**Background**

A toy brand that sells online wants a remote-control toy humanoid robot for use at home. Parcels get dropped, and many returns come from drives that fail after a child has held a moving limb. The infrared handset (38 kHz) already exists and is not part of this job.

**Goals**

- Walk forward and backward on smooth floors with legs that visibly step, at 45 mm/s or more. Steering is not needed.
- Swing the arms and turn the head while walking. Light the eyes, chest and top of the head, and play sound.
- Obey the handset from any side at 3 m.
- Walk for two hours on one set of cells.
- Build 200,000 a year. The shop price is 30 euros, so the robot may leave the factory at 7 euros without cells.

**Constraints**

- It stands, with its feet in any position, in a carton of 260 x 170 x 110 mm inside. Mass with cells is at most 500 g.
- It runs at 6 V from AA cells (IEC LR6). The cells are reached only with a tool, and a cell put in backward must do no harm.
- Limbs and head bear a twist of 0.34 N m (EN 71-1). The body bears 100 N from above. Either foot bears 20 N outward when the feet are pulled apart.
- A held limb or head must not damage the drive, and fingers must not reach moving parts inside.
- It survives a fall of 0.8 m from a table.
- The maker is a plastic toy factory. Moving cores in a mould cost extra, so each needs a reason. Assembly is by hand, with nothing to adjust.

# The design

**What a child does to it**

1. *Load cases first.* The hips stand 75 mm above the floor. A 20 N pull 8 mm above the floor puts 20 x 67 = 1,340 N mm on one hip. 100 N from above, centred, is at most 50 N a hip. A twist of 0.34 N m on a leg is 25 N at a drive pin 13.5 mm from the hip. The robot should weigh about 4.2 N, and I allow 1 N at each foot to move it.

**Stepping both ways without balancing**

2. *Both feet stay on the floor.* To lift a foot, the robot must first lean over the other. The shoes' inner edges lie about 16 mm from the middle, so the weight would have to shift that far at every step, with another driven axis. Instead each shoe has two plain wheels. The legs rock in opposite phase, and one foot stands while the other rolls.

3. *Brakes, not ratchets.* A ratchet wheel holds one way only and cannot walk backward. Here a lever in each leg follows the crank pin and presses a steel leaf on the rear tyre while the pin is forward. With the motor reversed, the foot stands during its other stroke, and the robot walks backward with no extra part.

4. *Level shoes.* The legs rock 10 degrees each way. A shoe fixed to the leg would lift one wheel by 40.5 x sin 10 = 7 mm. A 47 mm link inside each leg, behind the hip axis, makes a parallelogram with it and keeps the shoe flat.

**One motor for five movements**

5. *One 130-size motor.* A motor for each leg, each arm and the neck adds four at 18 g: 430 + 72 = 502 g, over the limit before any gears. The price also speaks for one motor.

6. *Reduction.* Four spur stages of 10 to 30 teeth give 81:1. At 1 mN m and 9,000 rpm the crank gets 1 x 81 x 0.9⁴ = 53 mN m at 111 rpm. The needs at the crank, if all peak together:
   - Legs: 2 x 1 N x 47/13.5 x 2.35 mm = 16 mN m.
   - Brake: 5 N x 2.35 mm = 12 mN m.
   - Arms and neck, allowing 8 mN m at each joint: about 8 mN m.

   That makes 36 mN m. The gears are moulded acetal, the three between motor and crankshaft on 2 mm steel pins, which suits the price better than cut brass.

7. *Stride.* Crank pins 180 degrees apart, with 2.35 mm throw, move each foot 8.2 mm either way. Less 2.5 mm for play and brake take-up, a step is 13.9 mm. Two steps a turn give 51 mm/s.

8. *Arms and head from the same crank.* An eccentric of 2.75 mm throw drives a rod to an 8 mm lever, so each arm swings 20 degrees each way. A finger on the left lever moves a fork on the neck, which turns the head 15 degrees each way.

**Where a held limb's force goes**

9. *A clutch on the crankshaft.* A spring presses the output gear's 45-degree face teeth on a nylon dog. With 12 N at 3.25 mm radius and friction of 0.2, it slips at 12 x 3.25 x 1.2/0.8 = 58 mN m, and the spring's end, rubbing on the gear, adds 12 x 3.8 x 0.2 = 9. That is above the 53 mN m the motor gives at its rated load. Dry, I expect 85 + 17 = 102 mN m, over the motor's estimated stall of 97 on tired cells.

10. *Stops.* Near the ends of its stroke a crank cannot be driven back, so the clutch does not help there. Ribs in the torso stop the arms at about 22 degrees and the head at 16.7. Each thigh stops on its link's upper eye.

11. *One steel axle for both hips.* A 4 mm rod crosses the gearbox, and each leg runs on it with a bore about 16 mm long. The foot pull gives 32 x 1,340 / (π x 4³) = 213 MPa at the gearbox wall, which drawn steel bears. A moulded stub of that diameter would break. The leg's ABS sleeve carries up to the same moment: 1,340/36 = 37 MPa at its root, against about 40 at yield. Ribs over and under the gearbox pass loads from the torso shells to the hips.

12. *Fingers.* A hood on each leg covers the crank pin, and a lintel in the torso closes the gap above it.

**Cells, lamps and leads in a small body**

13. *Cells.* Four AA cells lie stacked in the back, behind the gearbox. Shoulders stand 0.6 mm before each plus plate, so the flat end of a reversed cell cannot touch it. The cover has two tabs and an M2.5 screw in a steel nut, because this screw is opened often. A nylon washer keeps it in the cover.

14. *Leads.* The board slides into grooves on the gearbox's front, so the chest lamp stands on it directly. Four plugs along its top edge serve supply, motor, head and eyes. Ten thin wires pass the hollow neck. The receiver sits under the translucent dome, the highest point, to see the handset from all sides.

**Making**

- Shells, shoes, gearbox halves: moulded ABS, 1.5 to 1.6 mm walls, 0.6 degrees of draft or more on most faces. Limb, head and torso shells part at their seams, so openings that cross a seam lie partly in each piece.
- Arm root and neck post: moulded ABS with one slide each, because both are hollow across the main pull.
- Visor, dome, chest window: moulded polycarbonate.
- Gears, cranks, levers, links, wheels: moulded acetal, which runs on steel and ABS.
- Hip axle and crankshaft: drawn free-cutting bar, turned.
- Brake leaves: stamped 301 spring strip. Contacts: stamped steel, nickel-plated. Springs: coiled music wire.
- Tyres: pressed natural rubber.
- Bought: motor, slide switch, speaker, receiver, LEDs, pins, clip and screws. Most screws are one size, 2.3 x 8.

**Assembly and service**

1. Build each leg on its outer half: outer shoe half, wheels, link, brake lever and leaf. Close the shoe, then the leg, and add the ankle caps.
2. Close each arm round its root and claws. Fit visor, lamps, receiver and speaker to the head shells, close these round the neck post and ears, and glue the crown over the dome.
3. Fill the gearbox case: axle, pins, crankshaft with the right crank pressed on, spring, output gear, dog and clip. Add gears, motor and board, grease, and close the lid.
4. Press on the left crank; a flat on the shaft sets it half a turn from the right one. Add rods, arm levers, legs and arms.
5. Fit the cover's nut, the switch and the contacts in the rear torso, as the works will cover them. Lay in the works, drive one lug screw, and lower in the head.
6. Push in the plugs while the board is open to view, then close the front with six screws. The front shell carries no lead.
7. Fit cells and cover.

For service, six screws free the front shell and expose the board and its plugs.

**Check against the brief**

- Carton: met. 230 high, 150 wide, and 97 deep with the feet at full stride.
- Mass: about 430 g estimated; to be tested.
- Speed: 51 mm/s calculated; to be tested, as it depends on the brakes biting within the 2.5 mm allowed.
- Forward and backward, arms, head, lights and sound: provided; the walk on real floors is to be tested.
- Two hours: about 0.5 A estimated, so 1 Ah of the roughly 1.5 an alkaline AA gives at that current; the speed on cells that far down is to be worked out and tested.
- Handset at 3 m from any side: to be tested through the dome. The receiver faces up; if too little side light reaches it, the dome needs a reflecting cone.
- 6 V from AA cells, tool access: met, with four cells and one cover screw.
- Reversed cell: met; its flat end stays 0.6 mm off the plate, so no current flows.
- 0.34 N m twist, 100 N, 20 N: the axle holds by calculation; the leg's sleeve needs a thicker root; shells, stops and bosses are to be tested.
- Held limbs and finger access: to be tested. The clutch's band is narrow: 67 mN m greased is only 14 above the rated torque, and running dry takes it over the stall on weak cells, so a softer spring must be worked out.
- Fall of 0.8 m: to be tested.
- Hand assembly: nothing to adjust, as flats and keys set cranks and arms.
- Factory price: not costed; parts, labour and moulds for 200,000 a year must be totalled against 7 euros. One motor, moulded gears and plain bar for the axle serve it; the many small mouldings work against it.
- Weak spots still open: the brake force rests on a 0.4 mm leaf and a rubber tyre, whose fatigue and wear need working out, and the thigh clears the link's upper eye by only about a quarter of a millimetre, which has to be set against moulding tolerances.

design.py (build123d, millimetres) builds the pieces and their assembly, and ends with product, the parts list, where each made piece names the folder of its shop programs. Its other words: bodies: what moves as one, the first standing still; joins: how the copies of a body hold; joints: a tree, each at 0 in the pose drawn; holds_by: the pair that keeps a setting, or hand, or load; loops: pins that close a linkage; couples: gears, screws, belts and cables; followers: pushed along until they touch; rolls: how it runs on the floor; springs: their two ends; cables: drawn only; order: each copy with the way it comes from, and how far; show: about six seconds of the product at work; along: threaded on before the wire is fixed; pushed: stays until it is moved on; bends: pressed aside as the other moves; yearly: how many are made in a year; spec: the ratings, loads, sizes and flows of such a product; turn: leaves its place by turning; drives: what moves each axis; tolerances: datums, sizes and fits that matter, by piece. Part 1 of 3:

FILE: design.py
"""Remote-control toy biped: one motor rocks the legs, swings the arms and turns the head; its sense of turning says which way the robot walks."""
import math
from functools import cache
from itertools import accumulate

from build123d import *


# Limbs and head bear a twist of 0.34 N m (EN 71-1), and the body 100 N from above.
# Shells are drawn at their height above the floor. The face looks toward -y and the left side is +x.
FACE, FLANK = Plane.XZ, Plane.YZ  # sketch planes: (x, z) with depth forward, (y, z) with depth to the left
FRONT = OUTER = LEFT = 1
REAR = INNER = RIGHT = -1
WALL, RIB, DRAFT = 1.6, 1.2, 0.6
PLAY = 0.15  # a side, between mouldings that nest
RELIEF, LINE = 0.55, 1.1  # depth of panels and styling lines, width of the lines

# Tapping screws and their bosses
SCREW_D, SCREW_L, SHORT_SCREW_L, FLANGE_HEAD_D = 2.3, 8, 6, 7
THREAD_D, THREAD_PITCH, TAP_DRILL = 2.5, 0.45, 2.05  # M2.5, of the hip screws and the cover's
PILOT_D, PASS_D, SINK_D = 1.8, 2.5, 4.8
PILOT_BOSS_D, SINK_BOSS_D = 4.6, 7.0
SPIGOT, SEAT = 0.8, 2.4  # from where two bosses meet to the spigot's tip and to the screw's head

# Head: a spheroid about the line through the ears
HEAD_Z, HEAD_A, HEAD_R, HEAD_FLOOR = 179.4, 61, 43.7, 137.6
HEAD_SCREWS = [(s * x, z) for x, z in ((36.5, 210), (34.5, 147.5)) for s in (1, -1)]
VISOR = [[(0, 194.5), (22, 195)], [(26.7, 203), (39.2, 197)], [(41, 172.5), (21, 166.2), (0, 164.2)]]
VISOR_SCREWS = [(0, 190.5), (0, 168)]
VISOR_PEGS = [(s * x, z) for x, z in ((30.5, 197.3), (38, 174.5)) for s in (1, -1)]
VISOR_POST_W, VISOR_PEG_D = 33.2, 2
VISOR_PILOT_D = 2  # polycarbonate takes a wider pilot than ABS
EYES = [(23, 182), (-23, 182)]
EYE_D, EYE_RIM_W, EYE_FLOOR_W, EYE_LAMP_W = 24, 35, 29.5, 26.5
LEDGE, REFLECTOR_IN = 1.3, 2 * WALL + 0.1  # the visor's seat, and how far the reflector lies under the skin
PAD_FLARE = [(33, 1.2), (41, 4.4)]  # depth and width of the slope that blends the seat into the wall
CROWN = {FRONT: [[(0, 208), (6, 208.2), (12, 209.3)], [(20.2, 218.6), (20.2, 226)]], REAR: [[(0, 204.6), (6, 205), (12, 206.8)], [(20.2, 218.6), (20.2, 226)]]}
BROW = {FRONT: [[(0, 199), (20.5, 199.3)], [(25.5, 207), (33, 216.5)], [(33, 226)]], REAR: [[(0, 194), (19, 198.5), (27, 206.5)], [(33, 216.5), (33, 226)]]}
MOUTH = [[(0, 154), (18.6, 154)], [(21, 158.8), (0, 158.8)]]
CHEEK = [(21, 166.5), (24.8, 155), (29.8, 144.5)]
TEMPLE = [(42.5, 205), (45.5, 180), (42.5, 155)]
SPEAKER_Z, SPEAKER_D, SPEAKER_W, SOUND_HOLES, SOUND_R, SOUND_D = 168, 27, -31.5, 7, 7.5, 2
SPEAKER_PADS = [(-2.5, -7.8), (2.5, -7.8)]
DOME_D, DOME_TOP, DOME_SEAT, DOME_FLANGE_D = 19, 230, 219, 21.4
DOME_LAMP_X, RECEIVER_X, RECEIVER_LEADS_X = 4.2, -1.8, -6.3
RECEIVER_BODY = (6.9, 5, 2.8)  # Minicast case, three leads at 2.54 from one edge
EAR_D, EAR_TOP, EAR_RIM, EAR_FLANGE_D, EAR_BACK = 31, 61.8, 58.2, 34, 52.4

# Neck: a collar between head and torso
COLLAR_D, NECK_D, NECK_BORE, NECK_KEY = 29, 12, 9.2, 8.5
FORK_R, FORK_GAP, PRONG_D, PRONG_L, FORK_FLANGE_D = 9.2, 3.9, 3.8, 4.4, 24
FORK_LOBE = (4, 6)  # the flange is its front half and, behind the seam, a lobe from this x and up to this y
NECK_STOP = 16.7  # degrees each way; the drive turns the head by 15

# Torso: rows are height, half width, depth in front, fullness, depth behind, fullness
TORSO = [(55, 6, 5, 2.2, 4, 2.2), (56, 12, 10, 2.2, 9, 2.2), (58, 19, 16, 2.3, 14, 2.3), (61.5, 27, 21, 2.5, 20, 2.4), (66, 32.5, 25, 2.7, 24, 2.5),
         (72, 36, 28.5, 2.8, 26, 2.6), (80, 38.3, 31.3, 2.9, 27, 2.6), (90, 39.4, 32.8, 3.1, 27, 2.6), (100, 39.4, 33, 3.2, 27, 2.6), (110, 38.4, 32, 3.2, 27, 2.6),
         (120, 36, 29.7, 3.3, 26.5, 2.7), (127, 33.5, 26.5, 3.3, 25.5, 2.9), (132, 30.5, 22.5, 3.2, 23.5, 3.1), (134.8, 26.5, 18, 3, 20, 3.1), (135.7, 22, 14, 3, 15, 3)]
TORSO_TOP = TORSO[-1][0]
SHOULDER_X, SHOULDER_Z, SHOULDER_R, SHOULDER_RIM, SHOULDER_HALF = 40, 123, 12.6, (11.5, 8.5), 15.5
TORSO_SCREWS = [((s * x, z), meet) for x, z, meet in ((39, SHOULDER_Z, -4.4), (34.6, 94.5, -4.4), (16, 64.6, -8)) for s in (1, -1)]
HIP_WALL_X, HIP_SILL, HIP_LINTEL = 29.8, 69.5, (80.7, 87.5)
SHOULDER_STOP_Y = 4.75  # ribs that stop the arms at 22 degrees each way; the drive swings them by 20
FENCE_ZS, FENCE_REACH = [(90, 98.6), (102.6, 112)], 10  # ribs outside the arm rods
HIP_TOP = 90.6
HIP_ARCH = {FRONT: [(0, HIP_TOP), (-12, 86.6), (-24, 77.5)], REAR: [(9, HIP_TOP - 0.2), (17.6, 87.2), (22.4, 79)]}
WINDOW = [[(0, 89), (14, 90.4), (27.2, 94.8)], [(29.8, 102.5), (28.2, 112)], [(28.2, 112), (14, 116.5), (0, 117.8)]]
WINDOW_BULGE = [(86, 38.6, 31, 3), (92, 39.4, 33.6, 3), (103, 39.4, 35.8, 2.9), (113, 38, 33.2, 3.1), (121, 35.6, 28.5, 3.3)]
CHEST_LAMP_Z, CHEST_LAMP_STAND = 103, 2.5
BIB = [[(0, 129), (14, 131)], [(18, 134.6)], [(18, 137), (0, 137)]]
YOKE = [(-32, 125), (-21.3, 125.6), (-17.8, 123), (17.8, 123), (21.3, 125.6), (32, 125)]
BELLY = [(13, 62), (17.5, 66.5), (20.4, 73.5), (21.6, 86.6), (30.6, 92), (33.4, 99.5)]
WINDOW_TIP, BEZEL_W = [(29.4, 101), (34.2, 102.4), (29.4, 104)], 1.1
SEAT_LINE = [(7, 60.9), (16, 64.4), (25.5, 66.6)]
CHEST_MARKS, CHEST_MARK = [(x, 118.6) for x in (22.3, 25.6, 28.9)], (2, 6.6)

# Battery bay for four IEC LR6 (AA) cells, 14.5 across at most and 49.2 to 50.5 long
CELL_D, CELL_L, CELL_PITCH, BAY_Z = 14.3, 50.3, 14.6, 100.6
BAY_W, BAY_H, BAY_FLOOR, BOX_W, BOX_H, BOX_BACK = 54.6, 4 * CELL_PITCH, 19.3, 59, 64, 36
BAY_BACK = BAY_FLOOR - WALL
CELL_Y = BAY_FLOOR + CELL_D / 2 + 0.05
CELL_ZS = [BAY_Z + (1.5 - k) * CELL_PITCH for k in range(4)]
COVER_W, COVER_H, COVER_Y = 56.6, 61.6, BOX_BACK - WALL
COVER_TABS_X, COVER_TAB, COVER_SCREW_Z, COVER_LUG_W = 19.5, (5, 1.6, 1.4), 65.6, 8.6
COVER_WELL_D, COVER_WELL, COVER_BOSS_D = 5.6, 2.2, 8
COVER_BOSS_Y = COVER_Y - COVER_WELL
NUT_AF, NUT_T, NUT_Y = 5, 2, 27.6  # ISO 4032 M2.5
TONGUE = (3.4, 2.8)  # of the gearbox, behind the nut
KEEPER_D, KEEPER_T = 5, 0.5  # the washer that keeps the screw in the cover
CONTACT_T, CONTACT_R, CONTACT_W, CONTACT_H, TAB_W, TAB_L = 0.3, 0.6, 5.8, 11.5, 2.6, 3.4
GUARD, GUARD_STEP = 0.6, 3.8  # shoulders stand so far before each plus plate (an LR6 pip is 1 high at least), and so high under it
CONTACT_X = BAY_W / 2 - 0.05
CELL_SPRING_D, CELL_SPRING_WIRE, CELL_SPRING_COILS, CELL_SPRING_FREE = 5.5, 0.5, 3, 7.8  # 5 N on the shortest cell, 7.5 N on the longest
CELL_SPRING_FITTED = 2 * (CONTACT_X - CONTACT_T) - CELL_L
CONTACT_SLOTS = [(1, BAY_Z + CELL_PITCH), (1, BAY_Z - CELL_PITCH), (-1, BAY_Z), (-1, CELL_ZS[0]), (-1, CELL_ZS[3])]

# Slide switch SS-12D10 under a moulded knob
SWITCH_AT, SWITCH_Y, SWITCH_BODY, SWITCH_THROW = (-32.4, 106.6), 10, (6.6, 12.7, 6.4), 2.2
SWITCH_STEM, SWITCH_PITCH, KNOB_W, KNOB_H, KNOB_BASE = (2.8, 3), 4.7, 3.4, 8.7, (4.8, 3.6)
SWITCH_FACE = SWITCH_Y - KNOB_BASE[1] - 2 * PLAY

# Board, in grooves on the gearbox's front with its parts facing forward
BOARD_W, BOARD_H, BOARD_T, BOARD_R, BOARD_Y, BOARD_Z, BOARD_GRIP = 44, 30, 1.2, 2, -20.8, 94.4, 1.2
LAMP_PITCH = 2.54

# Arms: rows are height, inner x, outer x, depth, fullness inside and outside
UPPER_ARM = [(90, 54.5, 74.3, 8.2, 2.3, 2), (93, 51.5, 74.8, 10, 2.3, 2), (97, 48.3, 75, 11.5, 2.3, 2), (104, 45.7, 74.6, 12.6, 2.3, 2), (109, 45.8, 73.4, 12.2, 2.3, 2),
             (114, 48, 70.7, 10.8, 2.2, 2), (118, 52, 67, 8.2, 2, 2), (120.5, 57, 63, 3.5, 2, 2)]
FOREARM = [(69.6, 65.6, 72.2, 6.5, 2.4, 2.2), (71, 62.8, 73.5, 9, 2.4, 2.2), (74, 60, 74.3, 10.8, 2.3, 2.1), (80, 55.6, 74.5, 11.8, 2.2, 2), (87, 54, 74, 11.2, 2.2, 2), (93, 55, 72.8, 9, 2.2, 2), (99, 58, 70, 6, 2.2, 2)]
THUMB = [(74.3, 56.5, 63, 4, 2, 2), (77, 52.8, 66, 7.8, 2.2, 2), (81, 50.7, 67, 9.6, 2.3, 2), (86, 52.2, 66, 8.4, 2.2, 2), (91, 56.4, 63, 4, 2, 2)]
ARM_ROOT = [(108, 44, 66, 9.3, 2.3, 2.2), (114, 43, 65, 9.3, 2.3, 2.2), (120, 42, 62.6, 8.7, 2.3, 2.2), (126, 42, 57.8, 7.2, 2.3, 2.2), (129, 43, 53, 5, 2.2, 2.2), (130.4, 45, 50, 2.5, 2, 2)]
ARM_TOP, ARM_TOP_SLANT, ELBOW, ELBOW_SLANT = (56, 115.8), 28, (64, 93.8), 9
ARM_SCREWS = [((58.4, 111.2), -6.2), ((66.3, 85.4), -4)]
ARM_STRIPE = [(64.8, 114.6), (70, 108), (72, 100)]
WRIST, WRIST_SLANT = (63.2, 79.1), -37
FINGERS, THUMB_CLAW, CLAW_LENGTHS = [(6.4, 3.3), (6.4, -3.3)], (-4.9, -2.6), (15, 13)
STUD_Z, HOOD_R = 85, SHOULDER_R + 1.2
ROOT_SKIRT, AXLE_D, AXLE_SQUARE, AXLE_CORNER, AXLE_KEY = (5.4, 6.4, 9.5), 8, 6, 3.8, 3
HUB_D, HUB_L, EYE_PLATE, AXLE_EYE_D = 11, 6.4, (14.6, 4.2), 7.4
LEVER_STUB_D, LEVER_STUB_L, LEVER_NAVE_D, LEVER_SCREW_HEAD_D = 4.4, 2.25, 8.6, 5.6  # what keeps an arm lever on the gearbox

# Legs: x counts from the seam. Rows are height, front y, rear y, half width, fullness in front and behind
LEG_X, HIP_Y, HIP_Z, ANKLE_Z, LINK_Y = 36, -14.5, 75, 28, 11
LEG_L = HIP_Z - ANKLE_Z
THIGH = [(58, -9, 12, 9, 2, 2.3), (61, -13.4, 16, 12, 2, 2.4), (65, -17, 18.4, 13.6, 2, 2.5), (71, -19.4, 20, 14.1, 2, 2.5), (77, -18.6, 19.6, 12.8, 2, 2.5), (82, -13.6, 17.2, 9.2, 2, 2.4),
         (85.2, -7.5, 12.6, 5, 2, 2.1), (86.2, -2.5, 7.5, 2.5, 2, 2)]
KNEE = [(47, -12, 15.6, 11.8, 2, 2.6), (51, -13.2, 17, 13.3, 2, 2.6), (55.5, -13.4, 17.4, 13.9, 2, 2.6), (60, -12.6, 16.4, 12.9, 2, 2.6), (64, -10.6, 14, 11, 2, 2.6)]
SHIN = [(4, -22, 34, 24, 3, 3.6), (12, -22, 33.6, 24.3, 2.8, 3.6), (22, -21.4, 32, 23.8, 2.4, 3.4), (32, -19.6, 28.4, 21.8, 2.2, 3.1), (42, -16.4, 23.6, 17.8, 2, 2.9), (49.5, -13.2, 17.8, 13.5, 2, 2.6),
        (53, -11, 14, 10.6, 2, 2.6)]
SKIRT = [[(-30, 26.4), (-21, 25.8)], [(-21, 25.8), (-9.8, 20), (-4.2, 8.6)], [(-4.2, 8.6), (-3, 6.9), (-0.8, 6.3)], [(16, 6.3), (21.4, 9.6), (24.4, 17)], [(25.4, 24), (40, 24)], [(40, -3), (-30, -3)]]
HEEL_ARCH = [[(0, 35.6), (14.4, 30.6), (20.8, 17)], [(21, 0), (0, 0)]]
INSTEP = (10.6, 29.4)
KNEE_PLATE = [(-4.5, 51.5), (5, 51.5), (4.2, 57.3), (-3.7, 57.3)]
LEG_SCREWS = [((-11.8, 36.8), -5.6), ((18.8, 41.6), -2)]
SHIN_STRIPES = [[(2.6, 46), (-2.6, 42), (-5.6, 36)], [(6.4, 41.4), (3.8, 38.8), (2.4, 35.6)]]
CAP_AT, CAP_D, CAP_SEAT, CAP_TILT, CAP_SPIGOT_D, CAP_BACK = (7.5, 20.6), 23.6, 23.6, 5, 19, 21
STUB_D, JOURNAL_D, RUN = 7, 4.8, 0.25  # RUN: play of a moulded bearing, on the diameter
HIP_EYE, SLEEVE_D = 2.2, 7.1  # thickness of the leg under the hip screw; the sleeve that reaches from there to the gearbox
SLEEVE_WAY_D = 8.3  # the hip sleeve's way through the torso
LINK_EYE_D = 7  # the levelling link's eyes; the thigh stops on the upper eye just past its stroke
LINK_W = 4  # its shank, which passes the waist between thigh and knee
HIP_AXLE_D, HIP_AXLE_HALF, HIP_AXLE_CHAMFER, HIP_THREAD_L, HIP_DRILL_L = 4, LEG_X + HIP_EYE + PLAY, 0.3, 7, 8.5
SHROUD_X, SHROUD_T, SHROUD_HALF, SHROUD_ROOF, SHROUD_FEET = -5.6, 1.1, 6.55, 3.2, (71.2, 68.5)  # round the crank pin
ANKLE_PIN_D, TOWER_HALF, LINK_T = 4, 5.4, 2.8

# Shoes
SHOE = [(0.8, -40.2, 39, 19.6, 2.9, 5.4), (3, -40.8, 39.6, 20.2, 2.9, 5.4), (10, -40.6, 39.6, 20.1, 2.7, 5), (15, -38.4, 38.6, 19.2, 2.6, 4.4), (19, -35, 36.2, 17.2, 2.5, 3.6), (22.4, -30.5, 31.6, 13.4, 2.4, 3),
        (24.4, -26, 25, 9, 2.3, 2.7), (25.2, -21, 17, 5, 2.2, 2.4)]
TOWER = [(17, -16.8, 24, 16.4, 2, 2.8), (24, -16.8, 23, 15.8, 2, 2.8), (30, -16.6, 21.4, 14.4, 2, 2.8), (32, -15, 18.6, 12.4, 2, 2.8)]
TOE_LINE, HEEL_LINES_Y = [(-38, 11.4), (-20, 12.4), (-8, 18)], (28.5, 32.5)
SOLE_ARCHES, SOLE_ARCH_TOP = [(-46, -34.5), (-30.5, -12.5), (24.5, 32.5), (36, 46)], 4.4
SHOE_SCREWS = [((-35, 6.4), -3), ((33.6, 6.4), -3)]
WHEELS_Y, WHEEL_Z, TYRE_D, TYRE_W, DRUM_D, TYRE_STRETCH = (-19, 21.5), 6.8, 14, 6, 9.4, 0.8
WHEEL_FLANGE_D, WHEEL_FLANGE_T = 11.2, 1.2
PIN_D, WHEEL_AXLE_L, GEAR_PIN_L = 2, 30, 20  # ISO 2338

# Brakes. For the half turn in which a crank pin is forward, its lever presses a leaf on that foot's rear tyre.
# That foot stands and the other rolls; with the motor reversed it stands in its other stroke, and the robot walks backward.
BRAKE_Z, BRAKE_PIN_D, BRAKE_W, BRAKE_NECK, NOSE_D, PRONG_W = 51.5, 3.4, 6.6, (2.6, 7), 5, 1.6
LEAF_T, LEAF_W, LEAF_R, LEAF_Y, LEAF_UPRIGHT, LEAF_TAIL = 0.4, 5, 1.6, 3, 16.2, 22
LEAF_AT = (LEAF_Y, WHEEL_Z + TYRE_D / 2 + LEAF_T + LEAF_R)

# Gear train: four stages of 10 to 30 teeth, 81:1
SMALL, LARGE, MODULE, LAST_MODULE, SHIFT, BACKLASH = 10, 30, 0.6, 0.7, 0.25, 0.12
CENTRES, LAST_CENTRES = (SMALL + LARGE) * MODULE / 2, (SMALL + LARGE) * LAST_MODULE / 2
FACE_W, STAGE_STEP, MOTOR_X = 3, 3.4, 8.7
STAGE_X = [MOTOR_X + 2.1 - k * STAGE_STEP for k in range(4)]
PIN_X = [x - STAGE_STEP - 8 for x in STAGE_X[:3]]  # where each gear pin begins
CRANK_AT = (-1, HIP_Z)
BRAKE_AT = (CRANK_AT[0], BRAKE_Z)
TRAIN_WAYS = (92, 57, 157, 90)  # degrees from each shaft to the next, from the crank up to the motor
MOTOR_D, MOTOR_FLATS, MOTOR_L, MOTOR_TAGS = 20, 15, 25, 7  # 130 size
MOTOR_OVER, MOTOR_RIB_Z, MOTOR_GRIP = 0.4, 5.5, 3  # the pocket takes cans that much larger each way; height and length of the crush ribs
LEAD_NOTCH_Z, LEAD_NOTCH = 109.6, (2.8, 5)
BOX_HALF, BOX_WALL, SUMP_R, SUMP_HALF = 22, 1.5, 13.2, 9.7
GEARBOX = [(-18.2, 68.7), (16.5, 68.7), (16.5, 106.6), (6, 111.9), (6, 125.4), (-18.2, 125.4)]
GEARBOX_EARS = [((-15.2, 65.6), 45), ((12.6, COVER_SCREW_Z), 135), ((9.6, 116), 200), ((-21.4, 121), 0)]
GEARBOX_LUG_Y, GEARBOX_LUG_Z, GEARBOX_LUG_T = GEARBOX[4][0], 128.2, 2
CRADLE_TOP_X, CRADLE_BOTTOM_X = 20.6, 16  # ribs of the torso that carry the gearbox
SHAFT_D, SHAFT_FLAT, SHAFT_HALF = 4, 1.4, 20.5  # the flat, so far from the axis, keys the dog and sets the cranks half a turn apart
GROOVES, GROOVE_FIRST, GROOVE_PITCH, GROOVE_W, GROOVE_D = 3, 2, 1.8, 0.6, 3.6  # at the crankshaft's left end, over which gear and dog must slide: the acetal swells into them
KNURL_L, KNURL_PITCH, KNURL_DEPTH = 6.5, 0.5, 0.1  # diamond knurl at its right end: it holds that crank against the clutch spring
CRANK_JOURNAL_D, CRANK_SPIGOT_D, CRANK_SPIGOT_X, CRANK_SHOULDER = 9, 6.4, 12.4, 20
LEG_THROW, ARM_THROW, CRANK_PIN_D, CRANK_TIP_D, CRANK_PIN_END, ECCENTRIC_D = 2.35, 2.75, 5.6, 4.4, 43.4, 7.6
CLUTCH_D, CLUTCH_RS, CLUTCH_TEETH, CLUTCH_DEPTH, CLUTCH_RAMP = 8.2, (2.5, 4), 4, 1.2, 20  # the ramp in degrees of turn
DOG_L, CLUTCH_TRAVEL = 5, 1.8
CLIP_X, CLIP_D, CLIP_T, CLIP_GROOVE_D, CLIP_GROOVE_W = STAGE_X[3] + FACE_W + CLUTCH_DEPTH + DOG_L, 7, 0.6, 3.2, 0.65  # DIN 6799, 3.2
SPRING_D, SPRING_WIRE, SPRING_COILS, SPRING_FREE = 8.4, 0.8, 7, 28.5
SPRING_FITTED = CRANK_SHOULDER + STAGE_X[3]
ROD_X, ROD_T, ROD_L, LEVER_R, LEVER_PIN_D, FINGER_R, FINGER_D = 23.5, 2.4, 48.4, 8, 3.6, 6.9, 3.4
FINGER_ROOT_W, FINGER_FOOT = 7.4, (8.4, 7.2, 1.8)
LEVER_X = ROD_X + ROD_T + 0.3
ROOT_GATE = (LEVER_X + 0.3, SHOULDER_Z - 0.6)  # upper edge of the flat on the arm root's square, where it is gated
ARM_LAG = 18  # degrees from the leg's pin to the arm's eccentric
CRANK_ANGLE = 36


# ---------------------------------------------------------------- shapes that many pieces use

def sin(degrees):
    return math.sin(math.radians(degrees))


def cos(degrees):
    return math.cos(math.radians(degrees))


def polar(centre, r, degrees):
    return (centre[0] + r * cos(degrees), centre[1] + r * sin(degrees))


def bearing(a, b):
    return math.degrees(math.atan2(b[1] - a[1], b[0] - a[0]))


def lean(length):
    """What the draft takes off a face of that length."""
    return abs(length) * math.tan(math.radians(DRAFT))


def figure(runs, r=0):
    """A closed outline. A run of three points is an arc, any other is straight; r rounds the corners."""
    edges, last = [], runs[-1][-1]
    for run in runs:
        if math.dist(last, run[0]) > 1e-6:
            edges.append(Edge.make_line(last, run[0]))
        edges += [Edge.make_three_point_arc(*run)] if len(run) == 3 else [Edge.make_line(a, b) for a, b in zip(run, run[1:])]
        last = run[-1]
    face = Face(Wire(edges))
    face = face if face.normal_at().Z > 0 else Face(Wire([e.reversed() for e in edges[::-1]]))
    return face.fillet_2d(r, face.vertices()) if r else face


def polygon(points, r=0):
    return figure([[p] for p in points], r)


def even(runs):
    """An outline that is the same left and right, from its right half."""
    whole = [*runs, *([(-u, v) for u, v in run[::-1]] for run in runs[::-1])]
    for k in (len(runs) - 1, len(whole) - 1):
        a, b = whole[k], whole[(k + 1) % len(whole)]
        if a[-1][0] == 0 and len(a) == 3:
            whole[k], whole[(k + 1) % len(whole)] = [a[0], a[-1], b[-1]], []
        elif a[-1][0] == 0:
            whole[k], whole[(k + 1) % len(whole)] = a[:-1], b[1:]
    return figure([run for run in whole if run])


def oblong(u0, u1, v0, v1, r=0):
    return polygon([(u0, v0), (u1, v0), (u1, v1), (u0, v1)], r)


def around(at, w, h, r=0):
    return oblong(at[0] - w / 2, at[0] + w / 2, at[1] - h / 2, at[1] + h / 2, r)


def disc(at, d):
    return Face(Wire.make_circle(d / 2, Plane((*at, 0))))


def oval(at, w, h, degrees=0):
    return Face(Wire.make_ellipse(w / 2, h / 2)).rotate(Axis.Z, degrees).translate((*at, 0))


def stroke(points, width, arc=False):
    """A line of that width with round ends, along an arc or straight from point to point."""
    path = Wire([Edge.make_three_point_arc(*points)]) if arc else Wire.make_polygon(points, close=False)
    face = Face(path.offset_2d(width / 2))
    return face if face.normal_at().Z > 0 else -face


def grown(face, by):
    """The same outline of lines and arcs, that much larger all round."""
    edges = face.outer_wire().order_edges()
    marks = [tuple(e @ t) for e in edges for t in (0, 0.5)]
    way = by * math.copysign(1, sum(a[0] * b[1] - a[1] * b[0] for a, b in zip(marks, marks[1:] + marks[:1])))
    out = lambda edge, t: (edge % t).cross(Vector(0, 0, 1))
    corners = [e @ 0 + (out(before, 1) + out(e, 0)) * (way / (1 + out(before, 1).dot(out(e, 0)))) for before, e in zip([edges[-1], *edges], edges)]
    runs = [[a, b] if e.geom_type == GeomType.LINE else [a, e @ 0.5 + out(e, 0.5) * way, b] for e, a, b in zip(edges, corners, corners[1:] + corners[:1])]
    return figure([[(p.X, p.Y) for p in run] for run in runs])


def flipped(points):
    return [(-u, v) for u, v in points]


def prism(face, plane, w0, w1):
    return Solid.extrude(plane.offset(w0) * face, plane.z_dir * (w1 - w0))


def drafted(face, plane, w0, w1, way=1):
    """The outline at depth w0, drawn to w1; way 1 widens it by the draft, -1 narrows it."""
    near = grown(face, 0).outer_wire()
    far = grown(face, way * lean(w1 - w0)).outer_wire()
    return Solid.make_loft([plane.offset(w0) * near, plane.offset(w1) * far], ruled=True)


def post(at, plane, w0, w1, d, way=1):
    """A round post of diameter d at depth w0; way as for drafted, or 0 for a plain cylinder."""
    base = Plane(plane.from_local_coords((*at, w0)), plane.x_dir, plane.z_dir * (w1 - w0))
    if way == 0:
        return Solid.make_cylinder(d / 2, abs(w1 - w0), base)
    return Solid.make_cone(d / 2, d / 2 + way * lean(w1 - w0), abs(w1 - w0), base)


def funnel(at, plane, w0, w1, d0, d1):
    return Solid.make_cone(d0 / 2, d1 / 2, abs(w1 - w0), Plane(plane.from_local_coords((*at, w0)), plane.x_dir, plane.z_dir * (w1 - w0)))


def turned(runs, axis, plane=Plane.XY):
    """A body of revolution from its half section, which is drawn on that plane."""
    return Solid.revolve(plane * figure(runs), 360, axis)


def to_pole(rim, pole):
    """The arc of a ball, from a point (r, z) to the height pole on its axis."""
    radius = (rim[0] ** 2 + (pole - rim[1]) ** 2) / (2 * (pole - rim[1]))
    half = math.degrees(math.atan2(abs(pole - rim[1]), rim[0]))
    return [rim, (abs(radius) * sin(half), pole - radius * (1 - cos(half))), (0, pole)]


def half_space(plane, side, start=0):
    return prism(oblong(-150, 150, -50, 280), plane, side * start, side * 120)


def joined(*solids):
    return solids[0].fuse(*solids[1:]) if solids[1:] else solids[0]


def faired(rows, count=160):
    """Rows at even steps along smooth curves that pass through the given ones without overshoot."""
    steps = [math.hypot(b[0] - a[0], max(abs(v - u) for u, v in zip(a[1:4], b[1:4]))) for a, b in zip(rows, rows[1:])]
    rates = [[(v - u) / h for u, v in zip(a, b)] for a, b, h in zip(rows, rows[1:], steps)]
    slopes = [rates[0], *([2 * p * q / (p + q) if p * q > 0 else 0 for p, q in zip(a, b)] for a, b in zip(rates, rates[1:])), rates[-1]]
    out = []
    for i in range(count):
        s, k = i * sum(steps) / (count - 1), 0
        while k < len(steps) - 1 and s > steps[k]:
            s, k = s - steps[k], k + 1
        t, h = s / steps[k], steps[k]
        out.append([(1 + 2 * t) * (1 - t) ** 2 * a + t * (1 - t) ** 2 * h * p + t * t * (3 - 2 * t) * b + t * t * (t - 1) * h * q
                    for a, b, p, q in zip(rows[k], rows[k + 1], slopes[k], slopes[k + 1])])
    return out


def sunk(rows, wall):
    """The same rows that far under the surface."""
    def profile(i, way):
        line = []
        for k, row in enumerate(rows):
            a, b = rows[max(k - 1, 0)], rows[min(k + 1, len(rows) - 1)]
            dz, du = b[0] - a[0], way * (b[i] - a[i])
            line.append((row[0] + wall * du / math.hypot(dz, du), way * row[i] - wall * dz / math.hypot(dz, du)))
        spans = list(zip(line, line[1:]))
        near = lambda z: min(line, key=lambda p: abs(p[0] - z))[1]
        return lambda z: way * min((a[1] + (b[1] - a[1]) * (z - a[0]) / (b[0] - a[0]) for a, b in spans if a[0] <= z < b[0]), default=near(z))

    sides, low, high = [profile(1, -1), profile(2, 1), profile(3, 1)], rows[0][0], rows[-1][0]
    heights = [low + wall + (row[0] - low) * (1 - 2 * wall / (high - low)) for row in rows]
    return [[z, *(side(z) for side in sides), *min(rows, key=lambda row: abs(row[0] - z))[4:]] for z in heights]


def spaced(table, run, count):
    """That many entries of a table, at even steps of run."""
    out, k = [], 0
    for i in range(count):
        s = run[-1] * i / (count - 1)
        while k < len(run) - 2 and run[k + 1] < s:
            k += 1
        t = (s - run[k]) / (run[k + 1] - run[k])
        out.append([u + (v - u) * t for u, v in zip(table[k], table[k + 1])])
    return out


def lofted(rows, plane, side, wall=0.0, past=0.0):
    """Half of a sculpted body, on that side of the plane, lofted upward through its rows with draft on flanks and ends.
    With wall it lies that far under the skin; past lets it reach over the parting."""
    table = faired(rows)
    table = sunk(table, wall) if wall else table
    run = [0, *accumulate(math.hypot(b[0] - a[0], max(abs(v - u) for u, v in zip(a[1:4], b[1:4]))) for a, b in zip(table, table[1:]))]
    sections = []
    for z, u0, u1, depth, n0, n1 in spaced(table, run, min(max(round(run[-1] / 4), 9), 26)):
        tilt = 0.015 * (2 * (z - rows[0][0]) / (rows[-1][0] - rows[0][0]) - 1)
        rises = [(sin(t) ** power * (depth + 1) if 0 < t < 180 else 0, math.copysign(abs(cos(t)) ** power, cos(t))) for t in range(181) for power in [2 / (n1 if t < 90 else n0)]]
        fine = [((u0 + u1) / 2 + ((u1 - u0) / 2 - 0.02 * w) * c, z - tilt * (w - 1), side * (w - 1)) for w, c in rises]
        along = [0, *accumulate(map(math.dist, fine, fine[1:]))]
        points = spaced(fine, along, 15)
        ends = [Vector(-0.03, -way * tilt, way * side) * (along[-1] / 14) for way in (1, -1)]
        arch = Edge.make_spline([tuple(p) for p in points], ends, parameters=list(range(15)), scale=False)
        sections.append(plane * Wire([arch, Edge.make_line(tuple(points[-1]), tuple(points[0]))]))
    return (Solid.make_loft(sections) & half_space(plane, side, -past)).solid()


def pilot_hole(at, plane, mouth, way, deep, d=PILOT_D):
    """The cored hole in which a tapping screw cuts its thread, with a lead-in."""
    return post(at, plane, mouth, mouth + way * deep, d + 0.05, -1) + funnel(at, plane, mouth, mouth + way * 0.5, d + 0.8, d - 0.2)


def pilot_boss(at, plane, meet, way, reach=45):
    """The boss that a tapping screw bites in. It points against way, and its tip is a spigot that locates the other half."""
    tip = meet - way * SPIGOT
    return post(at, plane, tip, way * reach, PILOT_BOSS_D) - pilot_hole(at, plane, tip, way, 17)


def sink_boss(at, plane, meet, way, reach=45):
    return post(at, plane, meet, way * reach, SINK_BOSS_D)


def screw_hole(at, plane, meet, way, reach=45):
    """Socket for the spigot, passage, and the well that takes the head."""
    return joined(funnel(at, plane, meet, meet + way * (SPIGOT + 0.05), PILOT_BOSS_D + 0.4, PILOT_BOSS_D + 0.15),
                  post(at, plane, meet, meet + way * SEAT, PASS_D, 0), post(at, plane, meet + way * SEAT, way * reach, SINK_D))


def emboss(faces, plane, side, crest, start=0):
    """What stands on the skin inside those outlines, up to the body crest."""
    return [s for f in faces for s in (prism(f, plane, side * start, side * 80) & crest).solids()]


def engrave(faces, plane, side, floor, start=0):
    """What is taken off the skin inside those outlines, down to the body floor."""
    return [s for f in faces for s in (prism(f, plane, side * start, side * 80) - floor).solids()]


def clipped(fittings, form, plane, side):
    """Bosses and ribs, cut off where they leave the middle of the wall."""
    return (joined(*fittings) - (half_space(plane, side) - form)).solids()


# ---------------------------------------------------------------- head

@cache
def head_form(side, wall=0.0, past=0.0):
    """Half of the head, that far under its skin."""
    a, r, end = HEAD_A - wall, HEAD_R - wall, EAR_RIM - 0.4 - wall / 2
    arc = Edge.make_ellipse(a, r, start_angle=math.degrees(math.acos(end / a)), end_angle=math.degrees(math.acos(-end / a)))
    section = Face(Wire([arc, *Wire.make_polygon([arc @ 1, (-end, 0), (end, 0), arc @ 0], close=False).edges()]))
    whole = Solid.revolve(section, 360, Axis.X).rotate(Axis.X, 0 if side == FRONT else 180).translate((0, 0, HEAD_Z))
    return (whole & half_space(FACE, side, -past)).solid()


def head_base(side, up=0.0):
    return drafted(oblong(-30, 30, 120, HEAD_FLOOR + up), FACE, -side, side * 30)


def crown_pocket(side, wall=0.0):
    """The bed of the crown and the flat for the dome, or with wall the pad under them."""
    bed = drafted(grown(even(CROWN[side]), wall), FACE, -side, side * 45) - head_form(side, WALL + wall, 2)
    return bed + drafted(oblong(-DOME_FLANGE_D / 2 - 0.3 - wall, DOME_FLANGE_D / 2 + 0.3 + wall, DOME_SEAT - wall, 225), FACE, -side, side * 22)


def visor_pocket(wall=0.0):
    """The bed of the visor, or with wall the pad under it."""
    return drafted(grown(even(VISOR), wall), FACE, 20, 50) - head_form(FRONT, WALL + wall)


def head_openings():
    """Ears, neck key, dome lamp and the receiver's leads: half of each lies in each shell."""
    ears = [post((0, HEAD_Z), FLANK, s * (EAR_BACK + 0.5), s * 65, EAR_D + 2 * PLAY, 0) for s in (1, -1)]
    key = prism(grown(neck_key(), 0.05), Plane.XY, HEAD_FLOOR - 3, HEAD_FLOOR + 3)
    slot = oval((RECEIVER_LEADS_X, 0), 1.6, 2 * LAMP_PITCH + 2.2)
    return [*ears, key, post((DOME_LAMP_X, 0), Plane.XY, DOME_SEAT - 3, DOME_SEAT + 1, 3.1, 0), prism(slot, Plane.XY, DOME_SEAT - 3, DOME_SEAT + 1)]


def ear_ribs(side):
    """Half rings behind the flanges of the ear caps."""
    ring = turned([[(EAR_BACK - 1.3, 15), (EAR_BACK - 0.1, 15), (EAR_BACK + 0.3, 24), (EAR_BACK - 1.7, 24)]], Axis.X).rotate(Axis.X, 90 - 90 * side).translate((0, 0, HEAD_Z))
    ring = ring & half_space(FACE, side)
    return [ring, ring.mirror(FLANK)]


def neck_key():
    return polygon([polar((0, 0), NECK_KEY, 90 * k) for k in range(4)])


def head_shell(side):
    """A bare half of the head with its raised brow and the bed of the crown."""
    with BuildPart() as shell:
        add(head_form(side))
        add(drafted(even(BROW[side]), FACE, 0, side * 50, -1) & head_form(side, -RELIEF))
        add([head_base(side), crown_pocket(side)], mode=Mode.SUBTRACT)
        room = head_form(side, WALL, 0.5) - head_base(side, WALL) - crown_pocket(side, WALL + 0.05)
        if side == FRONT:
            add(visor_pocket(), mode=Mode.SUBTRACT)
            flare = Solid.make_loft([FACE.offset(w) * grown(even(VISOR), by).outer_wire() for w, by in PAD_FLARE], ruled=True)
            room -= [visor_pocket(WALL + 0.05), flare - head_form(FRONT, 2 * WALL + 0.05)]
        add(room, mode=Mode.SUBTRACT)
    return shell.part


def make_head_front():
    with BuildPart() as head:
        add(head_shell(FRONT))
        add(clipped([*(pilot_boss(at, FACE, 0, FRONT) for at in HEAD_SCREWS), *ear_ribs(FRONT)], head_form(FRONT, WALL / 2), FACE, FRONT))
        add(drafted(grown(even(VISOR), -LEDGE), FACE, 20, 50), mode=Mode.SUBTRACT)
        add(engrave([even(MOUTH), stroke(CHEEK, LINE, True), stroke(flipped(CHEEK), LINE, True)], FACE, FRONT, head_form(FRONT, RELIEF), 5), mode=Mode.SUBTRACT)
        add(head_openings(), mode=Mode.SUBTRACT)
    return head.part


def sound_holes():
    return [polar((0, SPEAKER_Z), SOUND_R, 90 + 360 * k / SOUND_HOLES) for k in range(SOUND_HOLES)]


def well_mouths(more=0.0):
    """Each screw well is opened outward where its rim would run out thin"""
    ways = [bearing((x / 2, HEAD_Z), (x, z)) for x, z in HEAD_SCREWS]
    return [drafted(stroke([polar(at, r, way) for r in (0.4, 2, 4)], SINK_D - 0.6 + more), FACE, more - 6.4, -30) for at, way in zip(HEAD_SCREWS, ways)]


def make_head_rear():
    centre, step = (0, SPEAKER_Z), 360 / SOUND_HOLES
    petals = [oval(polar(centre, r, a), w, h, a) for k in range(SOUND_HOLES) for r, w, h, a in ((SOUND_R, 6.6, 3.8, 90 + step * k), (14.6, 8, 4, 90 + step * (k + 0.5)))]
    with BuildPart() as head:
        add(head_shell(REAR))
        seat = post(centre, FACE, SPEAKER_W + 2, -50, SPEAKER_D + 2.8) - post(centre, FACE, SPEAKER_W + 2, SPEAKER_W, SPEAKER_D + 0.2, 0) - post(centre, FACE, SPEAKER_W, -50, SPEAKER_D - 1.6, -1)
        add(clipped([*(sink_boss(at, FACE, 0, REAR) for at in HEAD_SCREWS), *ear_ribs(REAR), seat], head_form(REAR, WALL / 2), FACE, REAR))
        add([*(screw_hole(at, FACE, 0, REAR) for at in HEAD_SCREWS), *well_mouths()], mode=Mode.SUBTRACT)
        add(engrave([*petals, disc(centre, 5), stroke(TEMPLE, LINE, True), stroke(flipped(TEMPLE), LINE, True)], FACE, REAR, head_form(REAR, RELIEF), 5), mode=Mode.SUBTRACT)
        add([post(at, FACE, -35, -50, SOUND_D, 0) for at in sound_holes()], mode=Mode.SUBTRACT)
        add(head_openings(), mode=Mode.SUBTRACT)
    return head.part


def make_visor():
    tip = VISOR_POST_W + 0.3  # the posts end short of the screws' heads, so that these clamp the ledge
    with BuildPart() as visor:
        add(prism(even(VISOR), FACE, 20, 50) & head_form(FRONT, -0.1))
        add(head_form(FRONT, WALL - 0.05), mode=Mode.SUBTRACT)
        posts = [post(at, FACE, tip, 45, PILOT_BOSS_D - 0.1) - pilot_hole(at, FACE, tip, FRONT, 10, VISOR_PILOT_D) for at in VISOR_SCREWS]
        add(clipped([*posts, *(post(at, FACE, 26.5, 45, VISOR_PEG_D - 0.1) for at in VISOR_PEGS)], head_form(FRONT, WALL / 2), FACE, FRONT))
    return visor.part


def eye_bowls(wall=0.0):
    """The two bowls that throw the lamps' light forward, or with wall their backs."""
    return [funnel(at, FACE, EYE_FLOOR_W - wall, EYE_RIM_W - wall, 8 + wall, EYE_D + wall) + post(at, FACE, EYE_RIM_W - wall, 46, EYE_D + wall) for at in EYES]


def make_eye_reflector():
    """Screwed to the visor's posts from inside, so that the two clamp the head's ledge. It carries the eye lamps."""
    with BuildPart() as plate:
        add(prism(grown(even(VISOR), 1.2), FACE, 20, 50) & head_form(FRONT, REFLECTOR_IN))
        add(head_form(FRONT, REFLECTOR_IN + WALL), mode=Mode.SUBTRACT)
        sleeves = [post(at, FACE, VISOR_POST_W, 45, SINK_BOSS_D) for at in VISOR_SCREWS]
        add(clipped([*sleeves, *eye_bowls(WALL)], head_form(FRONT, REFLECTOR_IN + WALL / 2), FACE, FRONT))
        add([post(at, FACE, EYE_LAMP_W, EYE_FLOOR_W - 0.5, 7.6) for at in EYES])
        add([*eye_bowls(), *(post(at, FACE, VISOR_POST_W - 1, 45, PILOT_BOSS_D + 0.1) for at in VISOR_SCREWS)], mode=Mode.SUBTRACT)
        add([post(at, FACE, 20, 45, VISOR_PEG_D + 0.3, 0) for at in VISOR_PEGS] + [post(at, FACE, 20, 45, 5.1, 0) for at in EYES], mode=Mode.SUBTRACT)
    return plate.part


def crown_half(side):
    """Cemented to its own shell, so that the head opens at the seam. It lies over the dome's flange."""
    with BuildPart() as crown:
        add((prism(grown(even(CROWN[side]), -0.1), FACE, side * 0.05, side * 45) & head_form(side, -0.1)) - head_form(side, WALL - 0.05, 1))
        add(post((0, 0), Plane.XY, DOME_SEAT, DOME_TOP, DOME_D + 0.2, 0), mode=Mode.SUBTRACT)
    return crown.part


def make_crown_front():
    return crown_half(FRONT)


def make_crown_rear():
    return crown_half(REAR)


def make_dome():
    r, high = DOME_D / 2, DOME_TOP - DOME_SEAT
    with BuildPart() as dome:
        with BuildSketch(Plane.XZ):
            with BuildLine():
                Polyline((r - 1.4, 0), (DOME_FLANGE_D / 2, 0), (DOME_FLANGE_D / 2, 1.1), (r, 1.1), (r - 0.1, 2.8))
                ThreePointArc(*to_pole((r - 0.1, 2.8), high))
                Line((0, high), (0, high - 1.4))
                ThreePointArc(*to_pole((r - 1.5, 2.6), high - 1.4))
                Line((r - 1.5, 2.6), (r - 1.4, 0))
            make_face()
        revolve(axis=Axis.Z)
    return dome.part


def make_ear_cap():
    r, rim, top = EAR_D / 2, EAR_RIM - EAR_BACK, EAR_TOP - EAR_BACK
    with BuildPart() as cap:
        with BuildSketch(Plane.XZ):
            with BuildLine():
                Polyline((r - 1.4, 0), (EAR_FLANGE_D / 2, 0), (EAR_FLANGE_D / 2, 1.2), (r, 1.2), (r - 0.1, rim - 0.6))
                RadiusArc((r - 0.1, rim - 0.6), (r - 1.4, rim + 0.5), -1.4)
                ThreePointArc(*to_pole((r - 1.4, rim + 0.5), top))
                Line((0, top), (0, top - WALL))
                ThreePointArc(*to_pole((r - 1.55, rim - 1.1), top - WALL))
                Line((r - 1.55, rim - 1.1), (r - 1.4, 0))
            make_face()
        revolve(axis=Axis.Z)
    return cap.part


FORK_Z = TORSO_TOP - WALL - 1.9  # underside of the neck's lower flange
NECK_TOP = HEAD_FLOOR + WALL + 1.9

def make_neck_post():
    """Hollow for the head's two plugs. Its square keys the head; the two prongs straddle the finger of the left arm lever.
    The lower flange drops into the rear shell from above, the front shell closes over it, and its two edges meet the neck's stops."""
    def flange(d, z0, z1, under=0.25):
        return turned([[(0, z0), (NECK_D / 2, z0), (d / 2, z0 + under), (d / 2, z1 - 0.25), (NECK_D / 2, z1), (0, z1)]], Axis.Z, Plane.XZ)

    (x, y), r, tip = FORK_LOBE, FORK_FLANGE_D, FORK_Z - PRONG_L
    kept = prism(polygon([(-r, -r), (r, -r), (r, y), (x, y), (x, 0), (-r, 0)]), Plane.XY, FORK_Z - 1, TORSO_TOP)
    with BuildPart() as neck:
        add(post((0, 0), Plane.XY, FORK_Z, HEAD_FLOOR - 0.5, NECK_D, 0))
        add(prism(neck_key(), Plane.XY, HEAD_FLOOR - 0.5, NECK_TOP - 0.5))
        add([flange(FORK_FLANGE_D, FORK_Z, FORK_Z + 1.7, 0) & kept, flange(COLLAR_D, TORSO_TOP + 0.1, HEAD_FLOOR - 0.02), flange(20, NECK_TOP - 1.75, NECK_TOP)])
        for at in ((FORK_R, s * (FORK_GAP + PRONG_D) / 2) for s in (1, -1)):
            end = PRONG_D - 2 * lean(PRONG_L + 0.5)
            add([post(at, Plane.XY, FORK_Z + 0.5, tip, PRONG_D, -1), funnel(at, Plane.XY, tip, tip - 1, end, end - 2)])
        add(post((0, 0), Plane.XY, NECK_TOP + 1, FORK_Z - 1, NECK_BORE - 0.2), mode=Mode.SUBTRACT)
    return neck.part


# ---------------------------------------------------------------- torso

@cache
def torso_form(side, wall=0.0, past=0.0):
    return lofted([(z, -half, half, depth, n, n) for z, half, *rest in TORSO for depth, n in [rest[:2] if side == FRONT else rest[2:]]], FACE, side, wall, past)


@cache
def window_form(wall=0.0):
    return lofted([(z, -half, half, depth, n, n) for z, half, depth, n in WINDOW_BULGE], FACE, FRONT, wall)


def shoulder_housings(side, wall=0.0, past=0.0):
    (rim_r, rim_w), r, tip = SHOULDER_RIM, SHOULDER_R - wall, SHOULDER_HALF - wall
    rim = (rim_r - wall * 0.9, rim_w - wall * 0.35)
    section = [[(0, -past), (r, -past)], [(r, -past), (r - 0.35, rim[1] / 2), rim], to_pole(rim, tip)]
    half = turned(section, Axis.Y).rotate(Axis.Y, 90).rotate(Axis.X, 180 if side == FRONT else 0)
    return [half.translate((s * SHOULDER_X, 0, SHOULDER_Z)) for s in (1, -1)]


def hip_openings(side):
    """Room for the thighs: all that lies under the arch, outside the hip walls."""
    arch = HIP_ARCH[side]
    under = figure([[(side, HIP_TOP + 0.02)], arch, [(-side * 34, arch[-1][1] - 2), (-side * 34, 50)], [(side, 50)]])
    left = prism(under, FLANK, 20, 48) & prism(polygon([(HIP_WALL_X - lean(2), side * 2), (HIP_WALL_X + lean(36), -side * 36), (50, -side * 36), (50, side * 2)]), Plane.XY, 40, 100)
    return [left, left.mirror(FLANK)]


def hip_walls(side):
    """The walls beside the thighs, open where the hip sleeve, the crank pin and the rear stub pass."""
    clear = abs(HIP_Y if side == FRONT else LINK_Y) + STUB_D / 2 + 0.7
    left = drafted(oblong(HIP_WALL_X - WALL, 50, 45, HIP_SILL), FACE, -side, side * 40) + drafted(oblong(HIP_WALL_X - WALL - lean(clear + 1), 50, 45, HIP_ARCH[side][-1][1] + 1), FACE, side * clear, side * 40)
    return [left, left.mirror(FLANK)]


def hip_lintels(side):
    """The hip walls above that opening."""
    return [drafted(oblong(s * (HIP_WALL_X - 0.1 - RIB), s * (HIP_WALL_X - 0.1), *HIP_LINTEL), FACE, 0, side * 35) for s in (1, -1)]


def sleeve_ways():
    """The belly's wall is cut back round each hip sleeve."""
    return [post((HIP_Y, HIP_Z), FLANK, s * (HIP_WALL_X - 2 * WALL), s * (HIP_WALL_X + WALL), SLEEVE_WAY_D, 0) for s in (1, -1)]


def torso_openings(side):
    """Bearings of the neck and the arm axles, half of each in each shell, with lead-ins; under the collar, the way in for the neck's fork."""
    axle, (x, y) = (0, SHOULDER_Z), FORK_LOBE
    bearings = [prism((disc(axle, d + RUN) + polygon([polar(axle, d / 2 + 0.7, 90 * k) for k in range(4)]).intersect(around(axle, 3, 2 * d)).face()).face(), FLANK, s * x0, s * (x0 + 7))
                for d, x0 in ((HUB_D, 26), (AXLE_D, 48)) for s in (1, -1)]
    notch = [drafted(oblong(x - 0.6, FORK_FLANGE_D / 2 + 0.4, TORSO_TOP - WALL - 0.3, TORSO_TOP + 2), FACE, -y - 0.8, 1)] if side == REAR else []
    return [post((0, 0), Plane.XY, TORSO_TOP - 4, TORSO_TOP + 2, NECK_D + RUN, 0), *bearings, *notch]


def end_stops(side):
    """Ribs that a forced arm or head meets before its linkage is strained."""
    x = TORSO_SCREWS[0][0][0]
    arms = [drafted(oblong(s * x - RIB / 2, s * x + RIB / 2, SHOULDER_Z + way * 2, SHOULDER_Z + way * SHOULDER_R), FACE, side * SHOULDER_STOP_Y, side * 20) for s in (1, -1) for way in (1, -1)]
    corners = [polar((0, 0), FORK_FLANGE_D / 2, a) for a in (180 - NECK_STOP, math.degrees(math.asin(2 * FORK_LOBE[1] / FORK_FLANGE_D)) + NECK_STOP)]
    return arms + [drafted(oblong(x - 1, x + 1, FORK_Z, TORSO_TOP), FACE, -y, -30) for x, y in corners if side == REAR]


def lever_ribs(side):
    """Inner bearings of the arm axles."""
    return [drafted(oblong(s * (LEVER_X + 2.9), s * (LEVER_X + 2.9 + RIB), SHOULDER_Z - HUB_D / 2 - 2.8, SHOULDER_Z + 11), FACE, 0, side * 35) for s in (1, -1)]


def cradle(side):
    """Ribs over and under the gearbox, which pass the weight and any knock from the shells to the hips."""
    rib = lambda x, z0, z1, start, reach: [drafted(oblong(s * x - RIB / 2, s * x + RIB / 2, z0, z1), FACE, side * start, side * reach) for s in (1, -1)]
    floor, shoulder, roof = GEARBOX[0][1], GEARBOX[2][1], GEARBOX[4][1]
    if side == FRONT:
        return rib(CRADLE_BOTTOM_X, floor - 2.5, floor - 0.4, 0, 35) + rib(CRADLE_TOP_X, roof + 0.25, TORSO_TOP, 8, 35)
    slope = prism(grown(polygon(GEARBOX, 2), 0.2), FLANK, -25, 25)
    return rib(CRADLE_BOTTOM_X, floor - 1.4, floor - 0.3, 9, 35) + [r - slope for r in rib(CRADLE_TOP_X, shoulder + 0.8, shoulder + 11, 8, BAY_BACK + 0.5)]


def torso_middle(side):
    """The torso to the middle of its wall."""
    return joined(torso_form(side, WALL / 2), *shoulder_housings(side, WALL / 2))


def torso_room(side):
    return joined(torso_form(side, WALL, 0.5), *shoulder_housings(side, WALL, 0.5)).cut(*hip_walls(side))


def window_pocket(wall=0.0):
    """The bed of the chest window, or with wall the pad under it."""
    return prism(grown(even(WINDOW), PLAY + wall), FACE, 18, 45) - torso_form(FRONT, 1.5 + wall)


def make_torso_front():
    with BuildPart() as torso:
        add([torso_form(FRONT), *shoulder_housings(FRONT)])
        bezel = (grown(even(WINDOW), BEZEL_W) + [polygon(WINDOW_TIP), polygon(flipped(WINDOW_TIP))]).face()
        add(emboss([bezel], FACE, FRONT, torso_form(FRONT, -RELIEF), 5))
        add([window_pocket(), torso_room(FRONT) - window_pocket(RIB), *hip_openings(FRONT)], mode=Mode.SUBTRACT)
        # Bosses, bearings and stays for the gearbox and the switch
        stay = drafted(oblong(-RIB / 2, RIB / 2, 71, 77), FACE, -GEARBOX[0][0] + 0.3, 35)
        heel = (SWITCH_AT[0], SWITCH_AT[1] - SWITCH_BODY[1] / 2 + 0.2)
        prop = [drafted(around(heel, 4, RIB), FACE, SWITCH_BODY[2] + PLAY - SWITCH_FACE, 35), drafted(around((heel[0] - 4, heel[1]), 6, RIB - 0.2), FACE, 1, 35)]
        bosses = [pilot_boss(at, FACE, meet, FRONT) for at, meet in TORSO_SCREWS]
        add(clipped([*bosses, *lever_ribs(FRONT), *cradle(FRONT), *end_stops(FRONT), stay, *prop], torso_middle(FRONT), FACE, FRONT))
        add(clipped(hip_lintels(FRONT), torso_middle(FRONT), FACE, FRONT))
        add(post((0, CHEST_LAMP_Z), FACE, 25, 40, 6.4, 0), mode=Mode.SUBTRACT)
        marks = [stroke([(x, z - (CHEST_MARK[1] - CHEST_MARK[0]) / 2), (x, z), (x, z + (CHEST_MARK[1] - CHEST_MARK[0]) / 2)], CHEST_MARK[0]) for x, z in CHEST_MARKS]
        add(engrave([even(BIB)], FACE, FRONT, torso_form(FRONT, RELIEF), COLLAR_D / 2 + 0.4), mode=Mode.SUBTRACT)
        add(engrave([stroke(YOKE, LINE), stroke(BELLY, LINE), stroke(flipped(BELLY), LINE), *marks, stroke([(-12, 88), (0, 86.4), (12, 88)], 1.2, True)], FACE, FRONT, torso_form(FRONT, RELIEF), 8), mode=Mode.SUBTRACT)
        add([*torso_openings(FRONT), *sleeve_ways()], mode=Mode.SUBTRACT)
    return torso.part


def make_chest_window():
    with BuildPart() as window:
        add(prism(even(WINDOW), FACE, 18, 45) & window_form())
        add(torso_form(FRONT, 1.45), mode=Mode.SUBTRACT)
        add(prism(grown(even(WINDOW), -WALL), FACE, 18, 45) & window_form(1.5), mode=Mode.SUBTRACT)
    return window.part


def cover_outline(by=0.0):
    half = COVER_LUG_W / 2
    lug = figure([[(half, BAY_Z), (half, COVER_SCREW_Z)], [(half, COVER_SCREW_Z), (0, COVER_SCREW_Z - half), (-half, COVER_SCREW_Z)], [(-half, BAY_Z)]])
    return (grown(around((0, BAY_Z), COVER_W, COVER_H, 2), by) + grown(lug, by)).face()


def battery_bay():
    """The bay with the rebate for its cover."""
    return drafted(around((0, BAY_Z), BAY_W, BAY_H, 0.8), FACE, -BAY_FLOOR, -BOX_BACK - 1) + prism(cover_outline(PLAY), FACE, -COVER_Y, -BOX_BACK - 1)


def tab_channels(wall=0.0):
    """Channels over the bay, open to the inside, in whose ends the cover's tabs catch."""
    top, wide = BAY_Z + COVER_H / 2 + COVER_TAB[1] + 0.2 + wall, COVER_TAB[0] + 0.6 + 2 * wall
    return [drafted(oblong(s * COVER_TABS_X - wide / 2, s * COVER_TABS_X + wide / 2, BAY_Z + BAY_H / 2 - 0.2 + wall, top), FACE, -BOX_BACK + 0.2 if wall else -COVER_Y - 0.1, -10 if wall else 0) for s in (1, -1)]


def nut_pocket():
    """For the ISO 4032 M2.5 nut. It is put in from inside, and the gearbox's tongue then stands behind it."""
    return drafted(polygon([polar((0, COVER_SCREW_Z), (NUT_AF + 0.06) / 2 / cos(30), 60 * k) for k in range(6)]), FACE, -NUT_Y - NUT_T, -12)


def switch_pocket(wall=0.0):
    return drafted(oblong(-42 - wall, -BOX_W / 2 - 0.7 + wall, SWITCH_AT[1] - 4.8 - wall, SWITCH_AT[1] + 4.8 + wall, 1 + wall), FACE, -SWITCH_Y - 1.5 + wall, -30)


def cell_guards():
    """Shoulders beside each plus plate: a cell's pip passes between them, and the flat end of a reversed cell is kept off the plate."""
    face, edge, guards = CONTACT_X - CONTACT_T - GUARD, CONTACT_W / 2 + 0.25, []
    for k, (s, z) in enumerate(zip((RIGHT, LEFT) * 2, CELL_ZS)):
        block = lambda z0, z1, high: drafted(oblong(s * face, s * (BAY_W / 2 + 0.5), z + z0, z + z1), FACE, -BAY_FLOOR - high, -BAY_FLOOR + 0.5)
        guards += [block(-edge - WALL, -edge, CONTACT_H), block(edge, edge + WALL, CONTACT_H) if k == 0 else block(-edge - 0.5, edge + 0.6, GUARD_STEP)]
    return guards


def rod_fences():
    """Ribs that keep the arm rods on their eccentrics and the leads off the rods. Their tips are bevelled."""
    x = LEVER_X + 0.1
    bevel = lambda s: prism(polygon([(s * (x - 0.4), 2 - FENCE_REACH), (s * (x + 0.8), -FENCE_REACH - 0.4), (s * (x - 0.4), -FENCE_REACH - 0.4)]), Plane.XY, 80, 120)
    return [drafted(oblong(s * x, s * (x + RIB), *zs), FACE, FENCE_REACH, -BAY_BACK - 0.5) - bevel(s) for s in (1, -1) for zs in FENCE_ZS]


def switch_seat():
    """A stepped rib at each end of the switch."""
    (x, z), half = SWITCH_AT, SWITCH_BODY[1] / 2
    return [drafted(oblong(x - wide / 2, x + wide / 2, z + s * start, z + s * (half + 0.1 + RIB - less)), FACE, -y, -BAY_BACK)
            for s in (1, -1) for wide, start, less, y in ((3, half + 0.1, 0, SWITCH_FACE - 2.8), (2.6, half - 0.9, 0.3, SWITCH_FACE + 0.05))]
